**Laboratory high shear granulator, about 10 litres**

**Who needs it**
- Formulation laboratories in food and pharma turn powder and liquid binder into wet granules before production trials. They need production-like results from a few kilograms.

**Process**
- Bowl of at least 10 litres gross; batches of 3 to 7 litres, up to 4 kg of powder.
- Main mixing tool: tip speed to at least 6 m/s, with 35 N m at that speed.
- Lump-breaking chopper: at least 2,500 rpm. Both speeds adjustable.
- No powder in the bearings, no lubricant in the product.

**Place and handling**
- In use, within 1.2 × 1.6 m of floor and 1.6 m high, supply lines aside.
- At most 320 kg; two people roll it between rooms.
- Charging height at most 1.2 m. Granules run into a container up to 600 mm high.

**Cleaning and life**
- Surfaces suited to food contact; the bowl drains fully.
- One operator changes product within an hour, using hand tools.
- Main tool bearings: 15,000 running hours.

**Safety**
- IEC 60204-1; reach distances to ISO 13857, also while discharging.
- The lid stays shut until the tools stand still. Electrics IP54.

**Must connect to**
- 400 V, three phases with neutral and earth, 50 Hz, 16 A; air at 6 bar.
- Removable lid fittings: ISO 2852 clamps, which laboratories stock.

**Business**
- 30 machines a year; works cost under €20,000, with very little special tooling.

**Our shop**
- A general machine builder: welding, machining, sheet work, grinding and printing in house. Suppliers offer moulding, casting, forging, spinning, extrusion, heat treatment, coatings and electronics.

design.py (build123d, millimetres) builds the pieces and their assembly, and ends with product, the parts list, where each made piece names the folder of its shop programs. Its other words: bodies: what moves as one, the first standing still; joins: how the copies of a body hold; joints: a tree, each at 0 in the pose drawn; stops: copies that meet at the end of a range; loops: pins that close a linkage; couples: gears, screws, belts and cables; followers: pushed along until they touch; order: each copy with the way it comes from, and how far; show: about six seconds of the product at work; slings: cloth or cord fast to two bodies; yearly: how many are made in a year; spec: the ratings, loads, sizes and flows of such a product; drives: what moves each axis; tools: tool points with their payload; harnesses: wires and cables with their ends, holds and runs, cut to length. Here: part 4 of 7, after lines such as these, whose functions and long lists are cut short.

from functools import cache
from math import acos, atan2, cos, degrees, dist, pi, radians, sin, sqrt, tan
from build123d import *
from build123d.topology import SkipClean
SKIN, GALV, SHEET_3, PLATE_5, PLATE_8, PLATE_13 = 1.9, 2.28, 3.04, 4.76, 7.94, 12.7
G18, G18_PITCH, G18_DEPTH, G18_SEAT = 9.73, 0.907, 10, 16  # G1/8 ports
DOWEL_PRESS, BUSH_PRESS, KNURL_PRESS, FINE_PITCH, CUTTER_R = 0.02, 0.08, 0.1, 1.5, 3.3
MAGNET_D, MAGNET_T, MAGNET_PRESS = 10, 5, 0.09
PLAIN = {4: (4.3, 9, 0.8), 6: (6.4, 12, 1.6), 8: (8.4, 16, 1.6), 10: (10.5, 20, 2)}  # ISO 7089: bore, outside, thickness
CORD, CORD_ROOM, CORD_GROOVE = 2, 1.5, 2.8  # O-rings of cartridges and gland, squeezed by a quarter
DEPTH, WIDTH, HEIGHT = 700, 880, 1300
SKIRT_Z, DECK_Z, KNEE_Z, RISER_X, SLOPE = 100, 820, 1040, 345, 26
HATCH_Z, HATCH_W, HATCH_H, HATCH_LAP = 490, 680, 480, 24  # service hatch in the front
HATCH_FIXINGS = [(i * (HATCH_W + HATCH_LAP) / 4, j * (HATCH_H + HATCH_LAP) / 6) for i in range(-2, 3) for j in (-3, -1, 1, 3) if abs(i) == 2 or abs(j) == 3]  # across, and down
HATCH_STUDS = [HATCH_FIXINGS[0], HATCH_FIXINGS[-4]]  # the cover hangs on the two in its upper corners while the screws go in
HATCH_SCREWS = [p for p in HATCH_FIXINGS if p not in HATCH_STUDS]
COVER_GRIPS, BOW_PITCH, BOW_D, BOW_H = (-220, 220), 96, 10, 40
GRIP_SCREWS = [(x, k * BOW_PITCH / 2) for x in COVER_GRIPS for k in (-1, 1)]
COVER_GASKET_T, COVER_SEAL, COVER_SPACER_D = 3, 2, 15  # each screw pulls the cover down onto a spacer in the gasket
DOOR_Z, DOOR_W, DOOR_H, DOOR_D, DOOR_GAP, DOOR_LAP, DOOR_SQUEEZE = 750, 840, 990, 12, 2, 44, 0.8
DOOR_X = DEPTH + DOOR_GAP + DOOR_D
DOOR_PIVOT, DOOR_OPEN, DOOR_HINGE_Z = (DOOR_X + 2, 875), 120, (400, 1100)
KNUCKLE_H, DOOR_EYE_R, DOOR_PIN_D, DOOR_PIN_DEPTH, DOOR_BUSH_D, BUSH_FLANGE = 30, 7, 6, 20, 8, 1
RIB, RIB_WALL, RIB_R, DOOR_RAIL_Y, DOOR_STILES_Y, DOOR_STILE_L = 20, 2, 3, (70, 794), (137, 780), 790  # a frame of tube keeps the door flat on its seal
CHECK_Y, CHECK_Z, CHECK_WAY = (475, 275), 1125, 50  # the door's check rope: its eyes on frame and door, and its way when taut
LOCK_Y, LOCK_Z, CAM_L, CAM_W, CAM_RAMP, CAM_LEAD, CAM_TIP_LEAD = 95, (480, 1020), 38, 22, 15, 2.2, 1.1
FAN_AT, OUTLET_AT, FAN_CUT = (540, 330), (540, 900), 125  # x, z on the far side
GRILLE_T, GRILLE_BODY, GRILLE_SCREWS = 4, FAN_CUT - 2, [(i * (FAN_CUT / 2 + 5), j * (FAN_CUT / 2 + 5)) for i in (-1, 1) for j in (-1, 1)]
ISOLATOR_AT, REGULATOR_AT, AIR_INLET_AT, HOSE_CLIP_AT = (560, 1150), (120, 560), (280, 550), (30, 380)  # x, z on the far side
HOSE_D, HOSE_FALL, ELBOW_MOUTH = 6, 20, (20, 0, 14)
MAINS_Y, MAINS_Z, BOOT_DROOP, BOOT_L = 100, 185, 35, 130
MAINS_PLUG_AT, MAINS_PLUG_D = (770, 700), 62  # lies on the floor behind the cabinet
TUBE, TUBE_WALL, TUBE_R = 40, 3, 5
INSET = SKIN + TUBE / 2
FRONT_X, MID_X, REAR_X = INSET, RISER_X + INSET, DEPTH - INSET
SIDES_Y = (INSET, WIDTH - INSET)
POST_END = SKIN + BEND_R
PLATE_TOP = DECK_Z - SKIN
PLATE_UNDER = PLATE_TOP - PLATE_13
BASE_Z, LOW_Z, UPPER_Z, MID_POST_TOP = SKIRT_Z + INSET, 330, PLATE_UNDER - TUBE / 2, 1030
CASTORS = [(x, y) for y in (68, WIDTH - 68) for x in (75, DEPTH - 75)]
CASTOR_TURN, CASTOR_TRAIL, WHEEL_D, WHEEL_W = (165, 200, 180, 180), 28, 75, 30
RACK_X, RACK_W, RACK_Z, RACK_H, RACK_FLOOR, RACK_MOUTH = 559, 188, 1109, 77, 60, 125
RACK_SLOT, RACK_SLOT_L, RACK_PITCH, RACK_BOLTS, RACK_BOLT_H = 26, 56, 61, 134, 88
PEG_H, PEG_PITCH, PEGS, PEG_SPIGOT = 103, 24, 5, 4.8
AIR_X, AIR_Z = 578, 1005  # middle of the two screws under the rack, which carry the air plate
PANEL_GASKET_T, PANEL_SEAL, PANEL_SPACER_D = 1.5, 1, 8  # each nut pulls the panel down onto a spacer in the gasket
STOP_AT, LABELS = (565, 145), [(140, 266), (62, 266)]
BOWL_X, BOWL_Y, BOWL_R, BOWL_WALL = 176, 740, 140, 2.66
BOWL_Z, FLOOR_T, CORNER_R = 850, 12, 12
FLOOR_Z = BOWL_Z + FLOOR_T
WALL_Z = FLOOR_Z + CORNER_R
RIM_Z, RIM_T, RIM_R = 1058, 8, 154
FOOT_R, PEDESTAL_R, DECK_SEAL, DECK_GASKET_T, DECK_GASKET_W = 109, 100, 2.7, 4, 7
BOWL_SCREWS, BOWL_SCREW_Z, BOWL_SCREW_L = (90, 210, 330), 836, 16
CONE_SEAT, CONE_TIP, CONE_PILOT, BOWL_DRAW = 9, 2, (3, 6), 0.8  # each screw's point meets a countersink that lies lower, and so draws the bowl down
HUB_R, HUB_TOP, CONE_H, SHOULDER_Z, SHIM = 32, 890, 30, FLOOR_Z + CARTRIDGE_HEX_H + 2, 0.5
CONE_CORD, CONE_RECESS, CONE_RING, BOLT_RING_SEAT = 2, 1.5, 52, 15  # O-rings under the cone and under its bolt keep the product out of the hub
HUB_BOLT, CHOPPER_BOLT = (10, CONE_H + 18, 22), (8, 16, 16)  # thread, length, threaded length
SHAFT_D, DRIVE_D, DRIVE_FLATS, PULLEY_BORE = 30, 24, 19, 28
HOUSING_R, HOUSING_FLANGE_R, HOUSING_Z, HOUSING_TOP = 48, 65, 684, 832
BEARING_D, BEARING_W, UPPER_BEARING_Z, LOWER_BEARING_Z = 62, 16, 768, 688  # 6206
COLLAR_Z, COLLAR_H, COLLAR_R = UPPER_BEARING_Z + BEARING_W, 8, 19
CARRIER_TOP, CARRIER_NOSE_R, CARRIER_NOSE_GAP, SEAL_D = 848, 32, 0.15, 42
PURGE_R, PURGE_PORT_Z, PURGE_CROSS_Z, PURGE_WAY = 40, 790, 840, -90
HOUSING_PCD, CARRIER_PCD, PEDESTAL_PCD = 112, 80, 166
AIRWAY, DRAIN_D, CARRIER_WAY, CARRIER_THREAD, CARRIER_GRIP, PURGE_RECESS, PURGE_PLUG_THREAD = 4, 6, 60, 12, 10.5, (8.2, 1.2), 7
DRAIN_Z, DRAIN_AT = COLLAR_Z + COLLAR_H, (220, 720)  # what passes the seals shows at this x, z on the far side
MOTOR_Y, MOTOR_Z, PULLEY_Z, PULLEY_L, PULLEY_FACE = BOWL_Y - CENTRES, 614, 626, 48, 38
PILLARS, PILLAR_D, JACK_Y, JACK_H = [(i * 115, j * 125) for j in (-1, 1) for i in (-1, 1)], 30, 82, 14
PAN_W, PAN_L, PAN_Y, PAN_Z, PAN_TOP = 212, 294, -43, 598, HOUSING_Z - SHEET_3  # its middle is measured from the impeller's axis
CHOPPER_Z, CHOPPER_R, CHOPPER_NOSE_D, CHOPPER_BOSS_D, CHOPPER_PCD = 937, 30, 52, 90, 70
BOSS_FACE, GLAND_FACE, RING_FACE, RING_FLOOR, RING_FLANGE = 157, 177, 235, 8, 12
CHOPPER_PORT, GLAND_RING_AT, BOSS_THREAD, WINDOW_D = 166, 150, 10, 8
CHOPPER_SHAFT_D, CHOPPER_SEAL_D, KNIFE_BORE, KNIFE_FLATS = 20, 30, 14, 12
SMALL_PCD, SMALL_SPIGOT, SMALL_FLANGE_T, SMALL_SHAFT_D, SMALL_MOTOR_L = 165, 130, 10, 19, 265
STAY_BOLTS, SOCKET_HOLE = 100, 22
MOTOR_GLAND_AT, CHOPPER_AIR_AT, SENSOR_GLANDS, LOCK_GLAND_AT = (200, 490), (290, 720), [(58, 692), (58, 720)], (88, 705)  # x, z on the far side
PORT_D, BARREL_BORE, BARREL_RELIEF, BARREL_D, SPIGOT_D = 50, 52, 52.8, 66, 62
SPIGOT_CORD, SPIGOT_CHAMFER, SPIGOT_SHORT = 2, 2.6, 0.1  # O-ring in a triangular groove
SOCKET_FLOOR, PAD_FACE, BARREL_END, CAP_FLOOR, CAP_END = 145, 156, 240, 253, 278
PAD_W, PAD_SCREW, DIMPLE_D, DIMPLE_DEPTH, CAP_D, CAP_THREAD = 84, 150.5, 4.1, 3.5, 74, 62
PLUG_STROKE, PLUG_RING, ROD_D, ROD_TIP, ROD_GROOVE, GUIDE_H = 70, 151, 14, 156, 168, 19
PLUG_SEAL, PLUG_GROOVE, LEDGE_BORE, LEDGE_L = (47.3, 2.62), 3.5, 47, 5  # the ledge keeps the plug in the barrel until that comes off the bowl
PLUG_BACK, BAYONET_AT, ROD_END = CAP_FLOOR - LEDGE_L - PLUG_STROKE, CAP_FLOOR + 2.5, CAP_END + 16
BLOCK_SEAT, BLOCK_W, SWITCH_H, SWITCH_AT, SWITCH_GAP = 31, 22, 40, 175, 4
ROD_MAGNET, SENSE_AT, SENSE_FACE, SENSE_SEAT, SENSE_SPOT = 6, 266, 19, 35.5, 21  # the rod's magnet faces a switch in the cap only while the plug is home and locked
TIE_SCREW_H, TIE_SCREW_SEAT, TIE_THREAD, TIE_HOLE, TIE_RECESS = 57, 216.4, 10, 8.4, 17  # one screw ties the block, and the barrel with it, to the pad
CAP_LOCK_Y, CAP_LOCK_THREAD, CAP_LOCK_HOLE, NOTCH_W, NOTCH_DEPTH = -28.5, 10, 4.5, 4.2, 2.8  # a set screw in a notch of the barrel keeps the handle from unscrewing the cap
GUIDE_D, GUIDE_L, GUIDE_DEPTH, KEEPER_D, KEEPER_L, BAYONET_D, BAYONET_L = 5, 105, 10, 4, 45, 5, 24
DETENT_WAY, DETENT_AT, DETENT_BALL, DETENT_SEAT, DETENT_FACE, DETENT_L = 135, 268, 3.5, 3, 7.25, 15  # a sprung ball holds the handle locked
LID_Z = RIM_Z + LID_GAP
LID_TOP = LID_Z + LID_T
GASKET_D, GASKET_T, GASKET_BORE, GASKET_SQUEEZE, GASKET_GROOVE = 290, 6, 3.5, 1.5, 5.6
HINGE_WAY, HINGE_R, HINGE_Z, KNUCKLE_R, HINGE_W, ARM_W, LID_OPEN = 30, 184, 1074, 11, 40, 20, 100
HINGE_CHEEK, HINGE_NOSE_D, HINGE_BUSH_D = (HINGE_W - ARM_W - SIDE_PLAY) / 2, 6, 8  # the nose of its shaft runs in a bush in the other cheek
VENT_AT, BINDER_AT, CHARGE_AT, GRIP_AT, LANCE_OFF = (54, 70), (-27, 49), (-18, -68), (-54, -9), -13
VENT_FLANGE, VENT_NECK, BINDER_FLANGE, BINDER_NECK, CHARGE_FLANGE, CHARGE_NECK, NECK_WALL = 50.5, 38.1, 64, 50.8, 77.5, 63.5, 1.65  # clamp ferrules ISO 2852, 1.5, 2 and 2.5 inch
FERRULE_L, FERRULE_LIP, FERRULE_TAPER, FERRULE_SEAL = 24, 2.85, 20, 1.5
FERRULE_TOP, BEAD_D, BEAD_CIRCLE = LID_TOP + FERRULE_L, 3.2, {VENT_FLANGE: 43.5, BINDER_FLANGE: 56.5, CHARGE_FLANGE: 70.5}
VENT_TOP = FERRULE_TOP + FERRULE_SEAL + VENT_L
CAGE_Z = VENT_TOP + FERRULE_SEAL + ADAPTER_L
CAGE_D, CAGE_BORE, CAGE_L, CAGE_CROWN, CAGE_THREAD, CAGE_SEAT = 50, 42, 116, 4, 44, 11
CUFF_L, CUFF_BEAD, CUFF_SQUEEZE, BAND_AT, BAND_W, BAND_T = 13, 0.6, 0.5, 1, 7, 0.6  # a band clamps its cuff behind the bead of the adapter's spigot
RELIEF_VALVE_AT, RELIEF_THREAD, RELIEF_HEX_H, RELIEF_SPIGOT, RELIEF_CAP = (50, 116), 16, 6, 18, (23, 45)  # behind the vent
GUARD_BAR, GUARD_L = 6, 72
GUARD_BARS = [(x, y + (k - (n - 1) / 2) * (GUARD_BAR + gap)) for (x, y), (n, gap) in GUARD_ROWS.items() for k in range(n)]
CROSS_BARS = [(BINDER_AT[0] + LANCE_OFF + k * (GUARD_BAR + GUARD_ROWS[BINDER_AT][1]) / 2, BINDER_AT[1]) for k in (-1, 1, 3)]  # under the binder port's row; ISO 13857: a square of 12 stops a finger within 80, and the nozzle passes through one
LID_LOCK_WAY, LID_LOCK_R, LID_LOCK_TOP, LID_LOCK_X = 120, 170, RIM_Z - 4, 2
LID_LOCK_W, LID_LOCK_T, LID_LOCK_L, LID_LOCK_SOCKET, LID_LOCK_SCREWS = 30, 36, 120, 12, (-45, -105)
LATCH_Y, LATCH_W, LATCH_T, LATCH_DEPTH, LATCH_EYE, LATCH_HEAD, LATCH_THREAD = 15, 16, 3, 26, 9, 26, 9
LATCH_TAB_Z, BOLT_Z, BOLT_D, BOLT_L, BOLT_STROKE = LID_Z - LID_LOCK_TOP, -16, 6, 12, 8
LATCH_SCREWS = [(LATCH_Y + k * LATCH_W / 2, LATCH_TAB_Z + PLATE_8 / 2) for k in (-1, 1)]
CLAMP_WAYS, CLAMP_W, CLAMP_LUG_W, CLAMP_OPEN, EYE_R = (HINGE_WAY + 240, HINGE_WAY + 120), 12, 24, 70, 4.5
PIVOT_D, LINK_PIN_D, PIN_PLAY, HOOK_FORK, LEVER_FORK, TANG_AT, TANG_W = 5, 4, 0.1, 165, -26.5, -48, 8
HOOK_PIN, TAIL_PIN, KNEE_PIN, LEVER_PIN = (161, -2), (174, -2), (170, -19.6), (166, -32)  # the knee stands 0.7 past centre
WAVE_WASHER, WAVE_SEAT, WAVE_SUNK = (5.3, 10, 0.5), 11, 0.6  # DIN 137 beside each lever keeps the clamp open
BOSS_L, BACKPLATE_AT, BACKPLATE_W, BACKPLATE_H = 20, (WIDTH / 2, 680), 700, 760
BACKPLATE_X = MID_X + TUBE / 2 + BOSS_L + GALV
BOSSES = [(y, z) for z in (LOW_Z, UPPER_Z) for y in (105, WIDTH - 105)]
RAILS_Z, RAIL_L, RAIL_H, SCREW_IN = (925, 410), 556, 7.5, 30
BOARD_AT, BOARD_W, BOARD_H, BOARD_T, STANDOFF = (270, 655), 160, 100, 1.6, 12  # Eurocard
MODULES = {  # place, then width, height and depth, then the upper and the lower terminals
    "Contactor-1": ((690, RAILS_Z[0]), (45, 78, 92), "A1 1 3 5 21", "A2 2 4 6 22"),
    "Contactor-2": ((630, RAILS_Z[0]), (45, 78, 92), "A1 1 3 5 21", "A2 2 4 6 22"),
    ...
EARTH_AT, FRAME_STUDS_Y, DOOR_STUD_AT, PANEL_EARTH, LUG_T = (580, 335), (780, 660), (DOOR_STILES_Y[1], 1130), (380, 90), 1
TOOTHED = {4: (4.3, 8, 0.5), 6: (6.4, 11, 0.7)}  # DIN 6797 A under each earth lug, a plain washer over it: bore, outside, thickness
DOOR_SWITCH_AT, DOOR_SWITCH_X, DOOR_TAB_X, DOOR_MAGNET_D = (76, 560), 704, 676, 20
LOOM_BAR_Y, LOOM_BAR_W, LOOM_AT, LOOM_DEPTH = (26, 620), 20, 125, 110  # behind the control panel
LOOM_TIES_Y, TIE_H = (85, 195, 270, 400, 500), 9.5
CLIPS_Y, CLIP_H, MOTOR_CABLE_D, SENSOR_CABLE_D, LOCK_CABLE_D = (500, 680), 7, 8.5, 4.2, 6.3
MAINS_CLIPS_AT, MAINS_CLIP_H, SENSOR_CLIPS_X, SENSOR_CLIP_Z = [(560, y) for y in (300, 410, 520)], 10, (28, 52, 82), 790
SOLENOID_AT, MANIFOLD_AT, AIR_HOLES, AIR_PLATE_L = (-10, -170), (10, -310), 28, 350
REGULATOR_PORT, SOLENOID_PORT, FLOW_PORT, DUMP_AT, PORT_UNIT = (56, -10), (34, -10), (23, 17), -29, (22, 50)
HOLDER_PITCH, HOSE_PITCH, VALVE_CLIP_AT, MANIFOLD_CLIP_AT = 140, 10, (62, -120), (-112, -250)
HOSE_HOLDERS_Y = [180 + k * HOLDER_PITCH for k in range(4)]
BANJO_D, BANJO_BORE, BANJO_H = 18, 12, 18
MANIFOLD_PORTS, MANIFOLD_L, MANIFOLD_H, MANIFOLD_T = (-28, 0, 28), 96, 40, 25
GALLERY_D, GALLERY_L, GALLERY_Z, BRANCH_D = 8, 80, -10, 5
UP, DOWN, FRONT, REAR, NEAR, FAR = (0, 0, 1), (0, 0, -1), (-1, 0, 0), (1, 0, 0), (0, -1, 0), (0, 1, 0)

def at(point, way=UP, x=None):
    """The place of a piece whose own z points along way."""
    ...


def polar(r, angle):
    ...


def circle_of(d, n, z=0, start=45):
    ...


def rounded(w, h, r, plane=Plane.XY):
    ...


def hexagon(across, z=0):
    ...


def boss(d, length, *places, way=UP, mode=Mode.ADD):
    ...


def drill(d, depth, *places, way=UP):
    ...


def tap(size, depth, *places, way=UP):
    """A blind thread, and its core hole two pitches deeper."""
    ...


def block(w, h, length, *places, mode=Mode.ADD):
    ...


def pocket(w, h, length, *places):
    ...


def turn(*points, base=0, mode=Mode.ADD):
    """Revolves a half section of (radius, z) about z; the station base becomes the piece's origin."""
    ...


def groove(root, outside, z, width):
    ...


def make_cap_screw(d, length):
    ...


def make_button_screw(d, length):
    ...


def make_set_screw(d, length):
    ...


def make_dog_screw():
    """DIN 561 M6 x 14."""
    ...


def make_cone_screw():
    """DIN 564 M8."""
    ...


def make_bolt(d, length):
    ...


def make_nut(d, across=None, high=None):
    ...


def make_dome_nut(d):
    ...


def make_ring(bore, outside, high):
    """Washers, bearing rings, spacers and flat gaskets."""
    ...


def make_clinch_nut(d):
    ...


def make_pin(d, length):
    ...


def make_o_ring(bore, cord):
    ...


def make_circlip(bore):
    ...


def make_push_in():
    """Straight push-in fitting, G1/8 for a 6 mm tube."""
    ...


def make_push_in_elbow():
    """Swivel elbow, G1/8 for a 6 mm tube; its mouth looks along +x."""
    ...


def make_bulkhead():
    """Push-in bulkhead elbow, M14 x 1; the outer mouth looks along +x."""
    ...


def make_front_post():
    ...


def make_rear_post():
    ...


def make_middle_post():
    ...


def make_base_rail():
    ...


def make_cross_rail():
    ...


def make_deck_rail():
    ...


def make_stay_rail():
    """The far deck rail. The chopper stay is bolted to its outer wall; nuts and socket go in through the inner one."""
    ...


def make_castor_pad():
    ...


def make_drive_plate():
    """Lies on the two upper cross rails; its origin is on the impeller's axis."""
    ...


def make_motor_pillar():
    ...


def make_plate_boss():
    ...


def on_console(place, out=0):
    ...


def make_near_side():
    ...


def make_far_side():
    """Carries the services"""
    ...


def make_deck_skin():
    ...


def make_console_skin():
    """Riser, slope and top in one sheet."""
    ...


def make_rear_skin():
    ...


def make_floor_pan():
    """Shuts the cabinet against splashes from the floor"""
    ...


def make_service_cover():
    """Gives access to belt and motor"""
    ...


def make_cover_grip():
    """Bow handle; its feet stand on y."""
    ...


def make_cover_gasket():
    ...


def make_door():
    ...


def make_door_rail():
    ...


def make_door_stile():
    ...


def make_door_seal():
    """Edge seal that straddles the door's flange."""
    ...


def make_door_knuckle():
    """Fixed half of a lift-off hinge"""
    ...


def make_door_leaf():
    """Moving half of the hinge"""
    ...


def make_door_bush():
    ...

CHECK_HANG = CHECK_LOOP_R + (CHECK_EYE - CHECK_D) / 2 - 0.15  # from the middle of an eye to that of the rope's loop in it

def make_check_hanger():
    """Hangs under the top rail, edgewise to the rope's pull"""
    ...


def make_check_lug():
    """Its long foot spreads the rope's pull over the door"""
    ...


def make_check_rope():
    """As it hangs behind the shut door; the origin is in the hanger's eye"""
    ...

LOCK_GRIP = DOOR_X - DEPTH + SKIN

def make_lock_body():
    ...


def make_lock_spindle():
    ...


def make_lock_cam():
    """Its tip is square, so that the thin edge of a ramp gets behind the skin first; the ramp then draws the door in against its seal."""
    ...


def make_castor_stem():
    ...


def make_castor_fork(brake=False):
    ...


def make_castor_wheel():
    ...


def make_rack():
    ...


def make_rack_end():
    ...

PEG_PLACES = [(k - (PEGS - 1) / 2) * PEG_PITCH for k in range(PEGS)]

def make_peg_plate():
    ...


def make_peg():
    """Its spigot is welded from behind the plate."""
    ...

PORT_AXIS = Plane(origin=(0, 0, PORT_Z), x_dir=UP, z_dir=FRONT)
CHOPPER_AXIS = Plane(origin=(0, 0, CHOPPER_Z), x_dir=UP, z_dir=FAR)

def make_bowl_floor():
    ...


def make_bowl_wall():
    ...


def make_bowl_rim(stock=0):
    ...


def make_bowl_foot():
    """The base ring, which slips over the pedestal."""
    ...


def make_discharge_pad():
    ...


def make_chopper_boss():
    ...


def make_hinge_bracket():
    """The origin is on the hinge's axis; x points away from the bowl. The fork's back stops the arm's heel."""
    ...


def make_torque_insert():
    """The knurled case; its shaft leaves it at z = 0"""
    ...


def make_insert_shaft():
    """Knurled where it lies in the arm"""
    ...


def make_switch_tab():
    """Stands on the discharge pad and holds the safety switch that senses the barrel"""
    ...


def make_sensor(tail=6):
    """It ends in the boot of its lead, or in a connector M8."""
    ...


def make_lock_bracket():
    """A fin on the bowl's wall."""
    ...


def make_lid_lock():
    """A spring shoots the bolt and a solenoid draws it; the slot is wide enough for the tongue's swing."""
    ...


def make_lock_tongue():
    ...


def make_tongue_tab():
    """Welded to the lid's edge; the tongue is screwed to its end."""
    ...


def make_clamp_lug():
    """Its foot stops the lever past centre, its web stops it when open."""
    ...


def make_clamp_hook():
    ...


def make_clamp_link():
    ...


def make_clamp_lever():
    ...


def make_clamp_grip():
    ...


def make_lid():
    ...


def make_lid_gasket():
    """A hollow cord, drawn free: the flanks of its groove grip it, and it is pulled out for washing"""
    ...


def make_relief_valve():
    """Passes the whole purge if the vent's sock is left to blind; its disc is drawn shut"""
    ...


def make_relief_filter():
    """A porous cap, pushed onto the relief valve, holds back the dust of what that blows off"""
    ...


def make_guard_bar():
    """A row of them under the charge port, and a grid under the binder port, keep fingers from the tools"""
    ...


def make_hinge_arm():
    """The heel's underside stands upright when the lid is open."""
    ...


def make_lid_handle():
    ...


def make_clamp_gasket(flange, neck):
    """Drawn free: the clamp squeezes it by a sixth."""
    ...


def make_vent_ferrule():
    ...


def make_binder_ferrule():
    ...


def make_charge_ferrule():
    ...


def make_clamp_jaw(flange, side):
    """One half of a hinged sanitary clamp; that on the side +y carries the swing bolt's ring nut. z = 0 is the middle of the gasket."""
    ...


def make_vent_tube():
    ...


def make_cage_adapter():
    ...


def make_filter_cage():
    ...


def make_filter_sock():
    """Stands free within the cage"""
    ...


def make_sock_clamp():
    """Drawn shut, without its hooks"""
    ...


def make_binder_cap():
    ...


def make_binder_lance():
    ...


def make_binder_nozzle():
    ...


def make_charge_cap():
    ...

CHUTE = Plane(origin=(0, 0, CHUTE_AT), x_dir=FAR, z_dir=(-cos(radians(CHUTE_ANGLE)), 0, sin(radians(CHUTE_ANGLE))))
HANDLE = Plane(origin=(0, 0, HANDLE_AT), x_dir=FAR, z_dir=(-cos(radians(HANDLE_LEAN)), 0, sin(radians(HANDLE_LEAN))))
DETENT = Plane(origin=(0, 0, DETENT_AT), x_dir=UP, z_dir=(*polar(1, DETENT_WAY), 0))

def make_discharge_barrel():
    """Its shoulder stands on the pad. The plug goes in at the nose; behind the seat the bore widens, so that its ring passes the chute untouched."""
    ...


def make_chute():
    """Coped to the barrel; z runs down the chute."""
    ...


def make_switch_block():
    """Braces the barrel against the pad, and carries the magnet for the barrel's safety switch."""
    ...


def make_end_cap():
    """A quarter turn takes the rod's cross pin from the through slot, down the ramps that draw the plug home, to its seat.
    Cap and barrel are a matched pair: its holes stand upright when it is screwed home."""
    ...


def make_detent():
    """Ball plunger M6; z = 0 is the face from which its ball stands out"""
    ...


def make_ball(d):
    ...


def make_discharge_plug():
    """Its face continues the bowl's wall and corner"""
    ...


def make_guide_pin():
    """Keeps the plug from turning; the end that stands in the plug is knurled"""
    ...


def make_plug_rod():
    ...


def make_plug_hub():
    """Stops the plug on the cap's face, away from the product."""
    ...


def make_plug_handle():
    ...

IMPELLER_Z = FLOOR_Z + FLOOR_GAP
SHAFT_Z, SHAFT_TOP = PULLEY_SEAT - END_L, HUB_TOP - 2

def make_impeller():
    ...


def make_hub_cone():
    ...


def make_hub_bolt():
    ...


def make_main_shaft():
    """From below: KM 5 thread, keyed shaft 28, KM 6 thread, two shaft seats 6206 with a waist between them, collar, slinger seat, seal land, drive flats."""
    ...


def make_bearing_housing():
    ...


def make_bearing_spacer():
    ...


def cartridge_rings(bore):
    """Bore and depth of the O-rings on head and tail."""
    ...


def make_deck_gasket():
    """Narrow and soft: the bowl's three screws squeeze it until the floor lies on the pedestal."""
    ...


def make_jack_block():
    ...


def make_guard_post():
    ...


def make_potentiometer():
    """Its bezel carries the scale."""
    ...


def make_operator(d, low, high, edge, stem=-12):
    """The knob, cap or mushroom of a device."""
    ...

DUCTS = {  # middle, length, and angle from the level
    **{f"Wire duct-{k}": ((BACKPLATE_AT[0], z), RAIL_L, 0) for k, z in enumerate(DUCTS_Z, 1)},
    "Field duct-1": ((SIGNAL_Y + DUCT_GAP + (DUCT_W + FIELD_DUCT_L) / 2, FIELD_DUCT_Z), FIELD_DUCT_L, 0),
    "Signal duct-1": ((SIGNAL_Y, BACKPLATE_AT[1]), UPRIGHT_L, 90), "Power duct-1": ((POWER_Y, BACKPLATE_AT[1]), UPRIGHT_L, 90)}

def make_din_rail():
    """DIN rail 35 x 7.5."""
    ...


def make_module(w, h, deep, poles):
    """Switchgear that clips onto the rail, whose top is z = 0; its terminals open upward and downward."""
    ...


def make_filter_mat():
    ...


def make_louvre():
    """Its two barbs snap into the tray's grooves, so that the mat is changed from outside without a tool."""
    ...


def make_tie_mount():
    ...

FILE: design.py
def make_mains_plug():
    """Five-pole industrial plug; the cable enters at z = 0."""
    r = MAINS_PLUG_D / 2
    with BuildPart() as part:
        turn((0, 0), (17, 0, 3), (19, 26), (r, 40), (r, 100), (28, 100), (28, 137), (25, 137), (25, 102), (0, 102))
        boss(5, 30, *circle_of(26.5, 5, 102))
    return part.part


# ---------------------------------------------------------------- seal air
AIR_SCREWS = [(x + k * AIR_HOLES / 2, z) for x, z in (SOLENOID_AT, MANIFOLD_AT) for k in (-1, 1)]
MANIFOLD_INLET, MANIFOLD_OUTLETS = (-MANIFOLD_L / 2, MANIFOLD_T / 2, GALLERY_Z), [(x, MANIFOLD_T / 2, MANIFOLD_H / 2) for x in MANIFOLD_PORTS]


def make_air_plate():
    with BuildPart() as part:
        extrude(Pos(0, 0, 15 - AIR_PLATE_L / 2) * rounded(RACK_BOLTS + 22, AIR_PLATE_L, 6, Plane.XZ), -PLATE_8)
        drill(8, PLATE_8, *[(k * RACK_BOLTS / 2, 0, 0) for k in (-1, 1)], way=FAR)  # M8
        drill(4, PLATE_8, *[(x, 0, z) for x, z in AIR_SCREWS], way=FAR)  # M4
    return part.part


def valve_body(w, h):
    block(w, MANIFOLD_T, h, (0, MANIFOLD_T / 2, -h / 2))
    drill(4.5, MANIFOLD_T, *[(k * AIR_HOLES / 2, 0, 0) for k in (-1, 1)], way=FAR)


def valve_ports(reach, z):
    """Push-in 6 on either side."""
    boss(13, 2 * reach, (-reach, MANIFOLD_T / 2, z), way=REAR)
    drill(AIRWAY, 2 * reach, (-reach, MANIFOLD_T / 2, z), way=REAR)


def make_regulator():
    """Outside the cabinet: a lockable dump valve, then the filter with its bowl, the regulator and its gauge."""
    with BuildPart() as part:
        valve_body(88, 36)
        boss(20, 40, (-DUMP_AT, MANIFOLD_T / 2, 18))
        boss(24, 70, (-DUMP_AT, MANIFOLD_T / 2, -18), way=DOWN)
        boss(20, 14, (-DUMP_AT, MANIFOLD_T, 0), way=FAR)
        drill(8, 12, (DUMP_AT, MANIFOLD_T / 2, 18), way=DOWN)
        valve_ports(*REGULATOR_PORT)
    return part.part


def make_dump_knob():
    """Its wing takes a padlock."""
    with BuildPart() as part:
        add(make_operator(22, 0.2, 6, 1))
        extrude(rounded(21, 6, 2, Plane.XY.offset(6)), 16)
        drill(7, 6, (0, -3, 14), way=FAR)
    return part.part


def make_solenoid_valve():
    with BuildPart() as part:
        valve_body(40, 36)
        block(28, 22, 34, (0, MANIFOLD_T / 2, 18))
        valve_ports(*SOLENOID_PORT)
    return part.part


def make_air_manifold():
    """One gallery feeds the pressure switch and a flow valve for each seal."""
    with BuildPart() as part:
        valve_body(MANIFOLD_L, MANIFOLD_H)
        drill(GALLERY_D, GALLERY_L, MANIFOLD_INLET, way=REAR)
        tap(G18, G18_DEPTH, MANIFOLD_INLET, way=REAR)  # G1/8 port
        drill(BRANCH_D, MANIFOLD_H / 2 - GALLERY_Z, *MANIFOLD_OUTLETS, way=DOWN)
        tap(G18, G18_DEPTH, *MANIFOLD_OUTLETS, way=DOWN)  # G1/8 port
    return part.part


def make_port_unit(d, high):
    """The pressure switch, and the body of a flow valve."""
    with BuildPart() as part:
        boss(G18, 6, way=DOWN)
        extrude(hexagon(14), 8)
        turn((0, 8), (d / 2, 8), (d / 2, high, 2), (0, high))
        drill(4, 26, (0, 0, -6))
    return part.part


def make_flow_valve():
    """Needle, check valve and flow switch in a round hollow bolt, which turns within its banjo as it is screwed in."""
    (d, high), port = PORT_UNIT, FLOW_PORT[1]
    with BuildPart() as part:
        add(make_port_unit(d, high))
        groove(BANJO_BORE - 0.1, d, port - BANJO_H / 2, BANJO_H)
        groove(BANJO_BORE - 3, d, port - AIRWAY, 2 * AIRWAY)
        drill(3, d, (0, 0, port), way=FAR)
        boss(5, 4, (0, 6, high))  # the needle's screw
        pocket(5, 1, 1.5, (0, 6, high + 2.5))
    return part.part


def make_flow_banjo():
    """The valve's outlet, which swivels all round."""
    reach, port = FLOW_PORT
    with BuildPart() as part:
        boss(BANJO_D, BANJO_H, (0, 0, port - BANJO_H / 2))
        boss(11, reach, (0, 0, port), way=FAR)
        drill(BANJO_BORE, PORT_UNIT[1])
        drill(AIRWAY, reach, (0, 0, port), way=FAR)
    return part.part

# ---------------------------------------------------------------- places
BOWL = Pos(BOWL_X, BOWL_Y, 0)
PORT, CHOPPER = BOWL * PORT_AXIS.location, BOWL * CHOPPER_AXIS.location
SPINDLE, MOTOR = BOWL * Rot(0, 0, PURGE_WAY), Pos(BOWL_X, MOTOR_Y, MOTOR_Z)
PURGE_PORT, DRAIN_PORT = SPINDLE * at((HOUSING_R - 1, 0, PURGE_PORT_Z), REAR), SPINDLE * at((1 - HOUSING_R, 0, DRAIN_Z), FRONT, DOWN)
GLAND_PORT = CHOPPER * at((0, CHOPPER_BOSS_D / 2 - 1, CHOPPER_PORT), FAR, FRONT)
MAIN_CARTRIDGE, CHOPPER_CARTRIDGE = SPINDLE * Pos(0, 0, FLOOR_Z), CHOPPER * at((0, 0, BOWL_R), DOWN)
PAN = BOWL * Pos(0, PAN_Y, PAN_Z)
SMALL_MOTOR = CHOPPER * at((0, 0, RING_FACE), DOWN)
HINGE = BOWL * Rot(0, 0, HINGE_WAY) * Pos(HINGE_R, 0, HINGE_Z)
CLAMPS = [BOWL * Rot(0, 0, way) * Pos(0, 0, RIM_Z) for way in CLAMP_WAYS]
LID_LOCK = BOWL * Rot(0, 0, LID_LOCK_WAY) * Pos(LID_LOCK_R, PLATE_8 / 2, LID_LOCK_TOP)
VENT, BINDER, CHARGE = (BOWL * Pos(*p) for p in (VENT_AT, BINDER_AT, CHARGE_AT))
VENT_CLAMPS = [VENT * Pos(0, 0, z + FERRULE_SEAL / 2) * Rot(0, 0, angle) for z, angle in ((FERRULE_TOP, -65), (VENT_TOP, -85))]
BINDER_CLAMP = BINDER * Pos(0, 0, FERRULE_TOP + FERRULE_SEAL / 2) * Rot(0, 0, -65)
CHARGE_CLAMP = CHARGE * Pos(0, 0, FERRULE_TOP + FERRULE_SEAL / 2) * Rot(0, 0, 180)
LANCE = BINDER * Pos(LANCE_OFF, 0, LID_Z - 18)
RACK = Pos(RACK_X, 0, RACK_Z)
PEG_PLATE = RACK * at((0, -SKIN, PEG_H), NEAR)
HATCH = at((0, WIDTH / 2, HATCH_Z), FRONT)
LOCKS, CHECK = [at((DOOR_X, LOCK_Y, z), REAR) for z in LOCK_Z], Pos(REAR_X, CHECK_Y[0], CHECK_Z)
SWIVELS = [Pos(*p) * Rot(0, 0, angle) for p, angle in zip(CASTORS, CASTOR_TURN)]
PANEL_FACE = PANEL_SEAL + SHEET_3
STOP = on_console(STOP_AT, 1)
MAINS = at((DEPTH, MAINS_Y, MAINS_Z), REAR, DOWN)
MAINS_PLUG = at((*MAINS_PLUG_AT, MAINS_PLUG_D / 2), FAR)
CABLE_CLIPS = [Pos(MID_X, y, BASE_Z + TUBE / 2) for y in CLIPS_Y]
AIR = Pos(AIR_X, SKIN + PLATE_8, AIR_Z)
MANIFOLD = AIR * Pos(MANIFOLD_AT[0], 0, MANIFOLD_AT[1])


def level(z):
    return BOWL * Pos(0, 0, z)


def far_side(place, x=REAR):
    return at((place[0], WIDTH, place[1]), FAR, x)


def behind(place, wall=SKIN):
    """The place of a nut on the other face of a wall."""
    return place * at((0, 0, -wall), DOWN)


def gear(y, z, out=0):
    return at((BACKPLATE_X + out, y, z), REAR)


def across(pin, length):
    return at((pin[0], -length / 2, pin[1]), FAR)


AIR_INLET, AIR_OUTLET, DRAIN_OUTLET = far_side(AIR_INLET_AT, FRONT), far_side(CHOPPER_AIR_AT, UP), far_side(DRAIN_AT, DOWN)
HOSE_CLIP = far_side(HOSE_CLIP_AT, UP) * Rot(0, 0, HOSE_FALL)
HOSE_HOLDERS = [at((MID_X, y, UPPER_Z - TUBE / 2), DOWN) for y in HOSE_HOLDERS_Y]
POST_CLIP, PURGE_CLIP = at((MID_X, SIDES_Y[1] - TUBE / 2, 650), NEAR), far_side((CHOPPER_AIR_AT[0], SENSOR_CLIP_Z + 10))
VALVE_CLIP, MANIFOLD_CLIP = (AIR * at((x, y, z), FAR) for (x, z), y in ((VALVE_CLIP_AT, 0), (MANIFOLD_CLIP_AT, -PLATE_8)))
MAINS_CLIPS = [Pos(*p, SKIRT_Z + SKIN) for p in MAINS_CLIPS_AT]
SENSOR_CLIPS = [far_side((x, SENSOR_CLIP_Z)) for x in SENSOR_CLIPS_X]
TIE_MOUNTS = [*[at((x, WIDTH - SKIN, 660), NEAR, UP) for x in (170, 280)], *[at((330, WIDTH - SKIN, z), NEAR) for z in (560, 420)],
              *[at((MID_X, y, LOW_Z - TUBE / 2), DOWN) for y in (740, 620, 500)], *[at((x, SKIN, DOOR_SWITCH_AT[1]), FAR, UP) for x in (570, 490)],
              *[on_console((y, LOOM_AT), -LOOM_DEPTH - TIE_H) * Rot(0, 0, 90) for y in LOOM_TIES_Y]]
DOOR_SWITCH, PLUG_SWITCH = at((DOOR_SWITCH_X, *DOOR_SWITCH_AT), REAR), PORT * at((0, SENSE_FACE, SENSE_AT), NEAR)
BARREL_SWITCH, BARREL_TAB = PORT * at((SWITCH_H, BLOCK_W / 2 + SWITCH_GAP, SWITCH_AT), NEAR), PORT * at((SWITCH_H, PAD_W / 2, SWITCH_AT), FAR, UP)
BALL = PORT * DETENT.location * Pos(0, 0, (ROD_D - DETENT_SEAT + sqrt(2) * DETENT_BALL) / 2)
BOWL_SWITCH, DOOR_TAB = level(BOWL_Z - 1) * Pos(PEDESTAL_PCD / 2, 0), at((DOOR_TAB_X, *DOOR_SWITCH_AT), REAR)
WELD_STUDS = [*[at((REAR_X, y, HEIGHT - POST_END - TUBE), DOWN) for y in FRAME_STUDS_Y], at((DOOR_X - SKIN - RIB, *DOOR_STUD_AT), FRONT)]
PANEL_STUD, BOARD = behind(on_console(PANEL_EARTH, PANEL_SEAL), 0), gear(*BOARD_AT, STANDOFF - GALV)
EARTH_SEATS = [gear(*EARTH_AT), *WELD_STUDS]
EARTH_LUGS, PANEL_LUG = [place * Pos(0, 0, TOOTHED[6][2]) for place in EARTH_SEATS], PANEL_STUD * Pos(0, 0, TOOTHED[4][2])
REGULATOR, SOLENOID = Pos(REGULATOR_AT[0], WIDTH, REGULATOR_AT[1]), AIR * Pos(SOLENOID_AT[0], 0, SOLENOID_AT[1])
DUMP_KNOB, REGULATOR_SCREWS = REGULATOR * Pos(DUMP_AT, MANIFOLD_T / 2, 18), [REGULATOR * at((k * AIR_HOLES / 2, 0, 0), FAR) for k in (-1, 1)]
PORT_UNITS = [MANIFOLD * Pos(p) for p in MANIFOLD_OUTLETS]


def on_rail(copy):
    return gear(*MODULES[copy][0], RAIL_H)


def module(copy):
    place, size, upper, lower = MODULES[copy]
    return make_module(*size, len(upper.split()))


def along_duct(copy, out=0):
    middle, length, angle = DUCTS[copy]
    return gear(*middle, out) * Rot(0, 0, angle)


if __name__ == "__main__":
    front_post, rear_post, middle_post, base_rail, cross_rail = make_front_post(), make_rear_post(), make_middle_post(), make_base_rail(), make_cross_rail()
    castor_pad, motor_pillar, plate_boss, jack_block, rack_end, peg = make_castor_pad(), make_motor_pillar(), make_plate_boss(), make_jack_block(), make_rack_end(), make_peg()
    stem, fork, brake_fork, wheel = make_castor_stem(), make_castor_fork(), make_castor_fork(True), make_castor_wheel()
    knuckle, leaf, door_bush, lock_body, lock_spindle, lock_cam = make_door_knuckle(), make_door_leaf(), make_door_bush(), make_lock_body(), make_lock_spindle(), make_lock_cam()
    clamp_lug, hook, link, lever, grip, guard_bar = make_clamp_lug(), make_clamp_hook(), make_clamp_link(), make_clamp_lever(), make_clamp_grip(), make_guard_bar()
    sensor, push_in, elbow, bulkhead, din_rail, tie_mount = make_sensor(), make_push_in(), make_push_in_elbow(), make_bulkhead(), make_din_rail(), make_tie_mount()
    guard_post, grille_screws = make_guard_post(), [far_side(place) * Pos(*p) for place in (FAN_AT, OUTLET_AT) for p in GRILLE_SCREWS]
    filter_mat, louvre, potentiometer, plugged_sensor = make_filter_mat(), make_louvre(), make_potentiometer(), make_sensor(8)
    cover_grip, door_rail, door_stile, flow_valve, flow_banjo = make_cover_grip(), make_door_rail(), make_door_stile(), make_flow_valve(), make_flow_banjo()
    rib_x, bowl_screw_r = DOOR_X - SKIN - RIB / 2, PEDESTAL_R - (CONE_SEAT - CONE_TIP) / 2 + BOWL_DRAW + BOWL_SCREW_L
    insert_seat = HINGE * at((0, HINGE_W / 2 - HINGE_CHEEK, 0), FAR)
    bearings_z, vent_joints = (UPPER_BEARING_Z, LOWER_BEARING_Z), (FERRULE_TOP, VENT_TOP)
    main_rings, chopper_rings = ([Pos(0, 0, -depth) * make_o_ring(root, CORD) for root, depth in cartridge_rings(bore)] for bore in (SEAL_D, CHOPPER_SEAL_D))
    ring_bolts = circle_of(SMALL_PCD, 4)
    switch_seats = [BARREL_TAB * Pos(0, 0, PLATE_5), PORT * at((0, SENSE_SEAT, SENSE_AT), FAR), BOWL * at((PEDESTAL_PCD / 2, 0, PLATE_TOP), DOWN), DOOR_TAB * Pos(0, 0, PLATE_5)]
    stay_bolts = [at((BOWL_X + k * STAY_BOLTS / 2, WIDTH + PLATE_5, UPPER_Z), FAR) for k in (-1, 1)]
    rack_bolts = [RACK * at((k * RACK_BOLTS / 2, SKIN, RACK_BOLT_H), FAR) for k in (-1, 1)]
    cross_rails = [(FRONT_X, BASE_Z), (MID_X, BASE_Z), (REAR_X, BASE_Z), (MID_X, LOW_Z), (FRONT_X, UPPER_Z), (MID_X, UPPER_Z), (REAR_X, HEIGHT - POST_END - TUBE / 2)]

    assembly = Compound(children=[
        *[Pos(FRONT_X, y, SKIRT_Z + POST_END) * front_post for y in SIDES_Y],  # Front post
        *[Pos(REAR_X, y, SKIRT_Z + POST_END) * rear_post for y in SIDES_Y],  # Rear post
        *[Pos(MID_X, y, BASE_Z + TUBE / 2) * middle_post for y in SIDES_Y],  # Middle post
        *[at((FRONT_X + TUBE / 2, y, BASE_Z), REAR) * base_rail for y in SIDES_Y],  # Base rail
        *[at((x, INSET + TUBE / 2, z), FAR) * cross_rail for x, z in cross_rails],  # Cross rail
        at((FRONT_X + TUBE / 2, SIDES_Y[0], UPPER_Z), REAR) * make_deck_rail(),  # Deck rail-1
        at((FRONT_X + TUBE / 2, SIDES_Y[1], UPPER_Z), REAR) * make_stay_rail(),  # Stay rail-1
        *[Pos(x, y, SKIRT_Z + SKIN) * castor_pad for x, y in CASTORS],  # Castor pad
        level(PLATE_UNDER) * make_drive_plate(),  # Drive plate-1
        *[MOTOR * Pos(x, y, PLATE_13) * motor_pillar for x, y in PILLARS],  # Motor pillar
        *[gear(y, z, -GALV - BOSS_L) * plate_boss for y, z in BOSSES],  # Plate boss
        Pos(0, 0, 0) * make_near_side(),  # Near side-1
        Pos(0, WIDTH, 0) * make_far_side(),  # Far side-1
        Pos(0, 0, 0) * make_deck_skin(),  # Deck skin-1
        Pos(0, 0, 0) * make_console_skin(),  # Console skin-1
        Pos(DEPTH - SKIN, WIDTH / 2, SKIRT_Z) * make_rear_skin(),  # Rear skin-1
        Pos(DEPTH / 2, WIDTH / 2, SKIRT_Z) * make_floor_pan(),  # Floor pan-1
        HATCH * make_cover_gasket(),  # Cover gasket-1
        *[HATCH * Pos(*p) * make_ring(5.3, COVER_SPACER_D, COVER_SEAL) for p in HATCH_FIXINGS],  # Cover spacer
        HATCH * Pos(0, 0, COVER_SEAL) * make_service_cover(),  # Service cover-1
        *[behind(HATCH * Pos(*p)) * make_clinch_nut(5) for p in HATCH_SCREWS],  # Clinch nut
        *[HATCH * Pos(*p, COVER_SEAL + SKIN) * make_button_screw(5, 10) for p in HATCH_SCREWS],  # Cover screw
        *[HATCH * Pos(*p, -SKIN) * make_pin(5, 10) for p in HATCH_STUDS],  # Cover stud
        *[HATCH * Pos(*p, COVER_SEAL + SKIN) * make_dome_nut(5) for p in HATCH_STUDS],  # Cover nut
        *[HATCH * Pos(x, 0, COVER_SEAL + SKIN) * cover_grip for x in COVER_GRIPS],  # Cover grip
        *[behind(HATCH * Pos(*p, COVER_SEAL), 0) * make_button_screw(5, 10) for p in GRIP_SCREWS],  # Grip screw

        Pos(DOOR_X, WIDTH / 2, DOOR_Z) * Rot(0, 0, 90) * make_door(),  # Door-1
        *[at((rib_x, DOOR_RAIL_Y[0], DOOR_Z + k * (DOOR_STILE_L + RIB) / 2), FAR) * door_rail for k in (-1, 1)],  # Door rail
        *[Pos(rib_x, y, DOOR_Z - DOOR_STILE_L / 2) * door_stile for y in DOOR_STILES_Y],  # Door stile
        at((DEPTH, WIDTH / 2, DOOR_Z), REAR) * make_door_seal(),  # Door seal-1
        *[Pos(*DOOR_PIVOT, z) * knuckle for z in DOOR_HINGE_Z],  # Door knuckle
        *[Pos(*DOOR_PIVOT, z + BUSH_FLANGE) * leaf for z in DOOR_HINGE_Z],  # Door leaf
        *[Pos(*DOOR_PIVOT, z) * door_bush for z in DOOR_HINGE_Z],  # Door bush
        *[Pos(*DOOR_PIVOT, z - DOOR_PIN_DEPTH) * make_pin(DOOR_PIN_D, 45) for z in DOOR_HINGE_Z],  # Door pin
        CHECK * at((0, 0, 0), (*polar(1, CHECK_WAY + 90), 0), UP) * make_check_hanger(),  # Check hanger-1
        Pos(REAR_X + CHECK_HANG, CHECK_Y[1], CHECK_Z) * make_check_lug(),  # Check lug-1
        CHECK * make_check_rope(),  # Check rope-1
        *[place * lock_body for place in LOCKS],  # Lock body
        *[place * lock_spindle for place in LOCKS],  # Lock spindle
        *[behind(place) * make_nut(22, 27, 5) for place in LOCKS],  # Lock nut
        *[place * Pos(0, 0, -LOCK_GRIP - SHEET_3) * lock_cam for place in LOCKS],  # Lock cam
        *[behind(place, LOCK_GRIP + SHEET_3) * make_button_screw(5, 10) for place in LOCKS],  # Cam screw

        *[place * stem for place in SWIVELS[:2]],  # Castor stem
        *[place * fork for place in SWIVELS[:2]],  # Castor fork
        *[place * at((CASTOR_TRAIL, 0, WHEEL_D / 2), FAR) * wheel for place in SWIVELS[:2]],  # Castor wheel
        *[place * stem for place in SWIVELS[2:]],  # Brake castor stem
        *[place * brake_fork for place in SWIVELS[2:]],  # Brake castor fork
        *[place * at((CASTOR_TRAIL, 0, WHEEL_D / 2), FAR) * wheel for place in SWIVELS[2:]],  # Brake castor wheel
        *[Pos(x, y, SKIRT_Z + SKIN + PLATE_13) * make_nut(12) for x, y in CASTORS],  # Castor nut

        RACK * make_rack(),  # Rack-1
        *[RACK * Pos(k * (RACK_W - SKIN) / 2, 0, 0) * rack_end for k in (-1, 1)],  # Rack end
        PEG_PLATE * make_peg_plate(),  # Peg plate-1
        *[PEG_PLATE * Pos(x, 0, SHEET_3) * peg for x in PEG_PLACES],  # Peg
        *[place * make_bolt(8, 12) for place in rack_bolts],  # Rack bolt
        *[behind(place, 2 * SKIN) * make_dome_nut(8) for place in rack_bolts],  # Rack nut

        level(DECK_Z) * make_deck_gasket(),  # Deck gasket-1
        level(DECK_Z + DECK_SEAL) * make_bowl_foot(),  # Bowl foot-1
        level(BOWL_Z) * make_bowl_floor(),  # Bowl floor-1
        level(WALL_Z) * make_bowl_wall(),  # Bowl wall-1
        level(RIM_Z - RIM_T) * make_bowl_rim(),  # Bowl rim-1
        *[BOWL * Rot(0, 0, angle) * at((bowl_screw_r, 0, BOWL_SCREW_Z), REAR) * make_cone_screw() for angle in BOWL_SCREWS],  # Bowl screw
        PORT * make_discharge_pad(),  # Discharge pad-1
        CHOPPER * make_chopper_boss(),  # Chopper boss-1
        HINGE * make_hinge_bracket(),  # Hinge bracket-1
        insert_seat * make_torque_insert(),  # Torque insert-1
        insert_seat * make_insert_shaft(),  # Torque insert shaft-1
        HINGE * across((0, 0), HINGE_W) * make_ring(HINGE_NOSE_D + 0.06, HINGE_BUSH_D + BUSH_PRESS, HINGE_CHEEK),  # Hinge bush-1
        LID_LOCK * make_lock_bracket(),  # Lock bracket-1
        LID_LOCK * make_lid_lock(),  # Lid lock-1
        LID_LOCK * at((-BOLT_L / 2, LATCH_Y, BOLT_Z), REAR) * make_pin(BOLT_D, BOLT_L),  # Lid lock plunger-1
        *[LID_LOCK * at((LID_LOCK_X, LID_LOCK_T, z), FAR) * make_cap_screw(5, 45) for z in LID_LOCK_SCREWS],  # Lid lock screw
        BARREL_TAB * make_switch_tab(),  # Switch tab-1
        BARREL_SWITCH * plugged_sensor,  # Barrel switch-1
        DOOR_SWITCH * sensor,  # Safety switch-1
        BOWL_SWITCH * sensor,  # Bowl switch-1
        *[place * make_nut(12, 17, 4) for place in switch_seats],  # Switch nut

        *[place * clamp_lug for place in CLAMPS],  # Clamp lug
        *[place * hook for place in CLAMPS],  # Clamp hook
        *[place * link for place in CLAMPS],  # Clamp link
        *[place * lever for place in CLAMPS],  # Clamp lever
        *[place * across(LEVER_PIN, CLAMP_W - 2 * (WAVE_SUNK - WAVE_WASHER[2])) * make_ring(*WAVE_WASHER) for place in CLAMPS],  # Clamp washer
        *[place * Pos(LEVER_PIN[0], 0, TANG_AT) * grip for place in CLAMPS],  # Clamp grip
        *[place * across(pin, CLAMP_LUG_W) * make_pin(PIVOT_D, CLAMP_LUG_W) for place in CLAMPS for pin in (HOOK_PIN, LEVER_PIN)],  # Clamp pivot
        *[place * across(pin, CLAMP_W) * make_pin(LINK_PIN_D, CLAMP_W) for place in CLAMPS for pin in (TAIL_PIN, KNEE_PIN)],  # Link pin

        level(LID_Z) * make_lid(),  # Lid-1
        level(RIM_Z - GASKET_SQUEEZE + GASKET_T / 2) * make_lid_gasket(),  # Lid gasket-1
        *[BOWL * at((x - GUARD_L / 2, y, LID_Z - GUARD_BAR / 2), REAR) * guard_bar for x, y in GUARD_BARS],  # Guard bar
        *[BOWL * at((x, y - GUARD_L / 2, LID_Z - 1.5 * GUARD_BAR), FAR) * guard_bar for x, y in CROSS_BARS],  # Guard bar
        HINGE * make_hinge_arm(),  # Hinge arm-1
        LID_LOCK * make_tongue_tab(),  # Tongue tab-1
        LID_LOCK * make_lock_tongue(),  # Lock tongue-1
        *[LID_LOCK * at((LATCH_T / 2, *p), REAR) * make_button_screw(4, 10) for p in LATCH_SCREWS],  # Tongue screw
        level(LID_TOP) * Pos(*RELIEF_VALVE_AT) * make_relief_valve(),  # Relief valve-1
        level(LID_TOP + RELIEF_HEX_H) * Pos(*RELIEF_VALVE_AT) * make_relief_filter(),  # Relief filter-1
        level(LID_TOP) * Pos(*GRIP_AT) * Rot(0, 0, 180) * make_lid_handle(),  # Lid handle-1
        VENT * Pos(0, 0, LID_TOP) * make_vent_ferrule(),  # Vent ferrule-1
        *[VENT * Pos(0, 0, z) * make_clamp_gasket(VENT_FLANGE, VENT_NECK) for z in vent_joints],  # Vent gasket
        *[place * make_clamp_jaw(VENT_FLANGE, 1) for place in VENT_CLAMPS],  # Vent clamp
        *[place * make_clamp_jaw(VENT_FLANGE, -1) for place in VENT_CLAMPS],  # Vent clamp jaw
        VENT * Pos(0, 0, FERRULE_TOP + FERRULE_SEAL) * make_vent_tube(),  # Vent tube-1
        VENT * Pos(0, 0, VENT_TOP + FERRULE_SEAL) * make_cage_adapter(),  # Cage adapter-1
        VENT * Pos(0, 0, CAGE_Z) * make_filter_cage(),  # Filter cage-1
        VENT * Pos(0, 0, CAGE_Z + CAGE_SEAT) * make_filter_sock(),  # Filter sock-1
        VENT * Pos(0, 0, CAGE_Z + CAGE_SEAT + BAND_AT) * make_sock_clamp(),  # Sock clamp-1
        BINDER * Pos(0, 0, LID_TOP) * make_binder_ferrule(),  # Binder ferrule-1
        BINDER * Pos(0, 0, FERRULE_TOP) * make_clamp_gasket(BINDER_FLANGE, BINDER_NECK),  # Binder gasket-1
        BINDER * Pos(0, 0, FERRULE_TOP + FERRULE_SEAL) * make_binder_cap(),  # Binder cap-1
        BINDER_CLAMP * make_clamp_jaw(BINDER_FLANGE, 1),  # Binder clamp-1
        BINDER_CLAMP * make_clamp_jaw(BINDER_FLANGE, -1),  # Binder clamp jaw-1
        LANCE * make_binder_lance(),  # Binder lance-1
        LANCE * make_binder_nozzle(),  # Binder nozzle-1
        CHARGE * Pos(0, 0, LID_TOP) * make_charge_ferrule(),  # Charge ferrule-1
        CHARGE * Pos(0, 0, FERRULE_TOP) * make_clamp_gasket(CHARGE_FLANGE, CHARGE_NECK),  # Charge gasket-1
        CHARGE * Pos(0, 0, FERRULE_TOP + FERRULE_SEAL) * make_charge_cap(),  # Charge cap-1
        CHARGE_CLAMP * make_clamp_jaw(CHARGE_FLANGE, 1),  # Charge clamp-1
        CHARGE_CLAMP * make_clamp_jaw(CHARGE_FLANGE, -1),  # Charge clamp jaw-1

        PORT * make_discharge_barrel(),  # Discharge barrel-1
        PORT * Pos(0, 0, SOCKET_FLOOR + SPIGOT_CORD / 2) * make_o_ring(SPIGOT_D - 2 * SPIGOT_CORD, SPIGOT_CORD),  # Barrel ring-1

        PORT * CHUTE.location * make_chute(),  # Chute-1
        PORT * make_switch_block(),  # Switch block-1
        PORT * at((SWITCH_H, BLOCK_W / 2, SWITCH_AT), NEAR) * make_pin(MAGNET_D + MAGNET_PRESS, MAGNET_T),  # Barrel magnet-1
        *[PORT * at((0, k * PAD_W / 2, PAD_SCREW), (0, k, 0)) * make_dog_screw() for k in (-1, 1)],  # Barrel screw
        PORT * Pos(TIE_SCREW_H, 0, TIE_SCREW_SEAT) * make_ring(*PLAIN[8]),  # Tie washer-1
        PORT * Pos(TIE_SCREW_H, 0, TIE_SCREW_SEAT + PLAIN[8][2]) * make_cap_screw(8, 70),  # Tie screw-1
        PLUG_SWITCH * plugged_sensor,  # Plug switch-1
        PORT * make_end_cap(),  # End cap-1
        PORT * DETENT.offset(DETENT_FACE).location * make_detent(),  # Detent-1
        BALL * make_ball(DETENT_BALL),  # Detent ball-1
        PORT * Pos(0, CAP_LOCK_Y, CAP_FLOOR - NOTCH_DEPTH + 12) * make_set_screw(4, 12),  # Cap set screw-1
        PORT * make_discharge_plug(),  # Discharge plug-1
        PORT * Pos(0, 0, PLUG_RING) * make_o_ring(*PLUG_SEAL),  # Plug ring-1
        PORT * at((0, 0, SENSE_AT), FAR) * make_pin(ROD_MAGNET, ROD_MAGNET),  # Plug magnet-1
        PORT * Pos(GUIDE_H, 0, PLUG_BACK - GUIDE_DEPTH) * make_guide_pin(),  # Guide pin-1
        PORT * across((-ROD_D / 2, ROD_GROOVE), KEEPER_L) * make_pin(KEEPER_D, KEEPER_L),  # Keeper pin-1
        PORT * make_plug_rod(),  # Plug rod-1
        PORT * make_plug_hub(),  # Plug hub-1
        PORT * at((-BAYONET_L / 2, 0, BAYONET_AT), REAR) * make_pin(BAYONET_D, BAYONET_L),  # Bayonet pin-1
        PORT * HANDLE.location * make_plug_handle(),  # Plug handle-1

        level(IMPELLER_Z) * make_impeller(),  # Impeller-1
        level(SHOULDER_Z) * make_ring(DRIVE_D, SHAFT_D, SHIM),  # Impeller shim-1
        level(HUB_TOP) * make_hub_cone(),  # Hub cone-1
        level(HUB_TOP + CONE_RECESS / 2) * make_o_ring(CONE_RING, CONE_CORD),  # Cone ring-1
        level(HUB_TOP + CONE_H - CONE_RECESS / 2) * make_o_ring(HUB_BOLT[0], CONE_CORD),  # Hub bolt ring-1
        level(HUB_TOP + CONE_H) * make_hub_bolt(),  # Hub bolt-1
        level(SHAFT_Z) * make_main_shaft(),  # Main shaft-1
        SPINDLE * Pos(0, 0, HOUSING_Z) * make_bearing_housing(),  # Bearing housing-1
        *[level(z) * make_ring(SHAFT_D, 40.2, BEARING_W) for z in bearings_z],  # Bearing inner
        *[level(z) * make_ring(40.3, BEARING_D, BEARING_W) for z in bearings_z],  # Bearing outer
        level(LOWER_BEARING_Z + BEARING_W) * make_ring(51, 61, 2),  # Wave spring-1
        level(COLLAR_Z) * make_circlip(BEARING_D),  # Circlip-1
        level(LOWER_BEARING_Z + BEARING_W) * make_bearing_spacer(),  # Bearing spacer-1
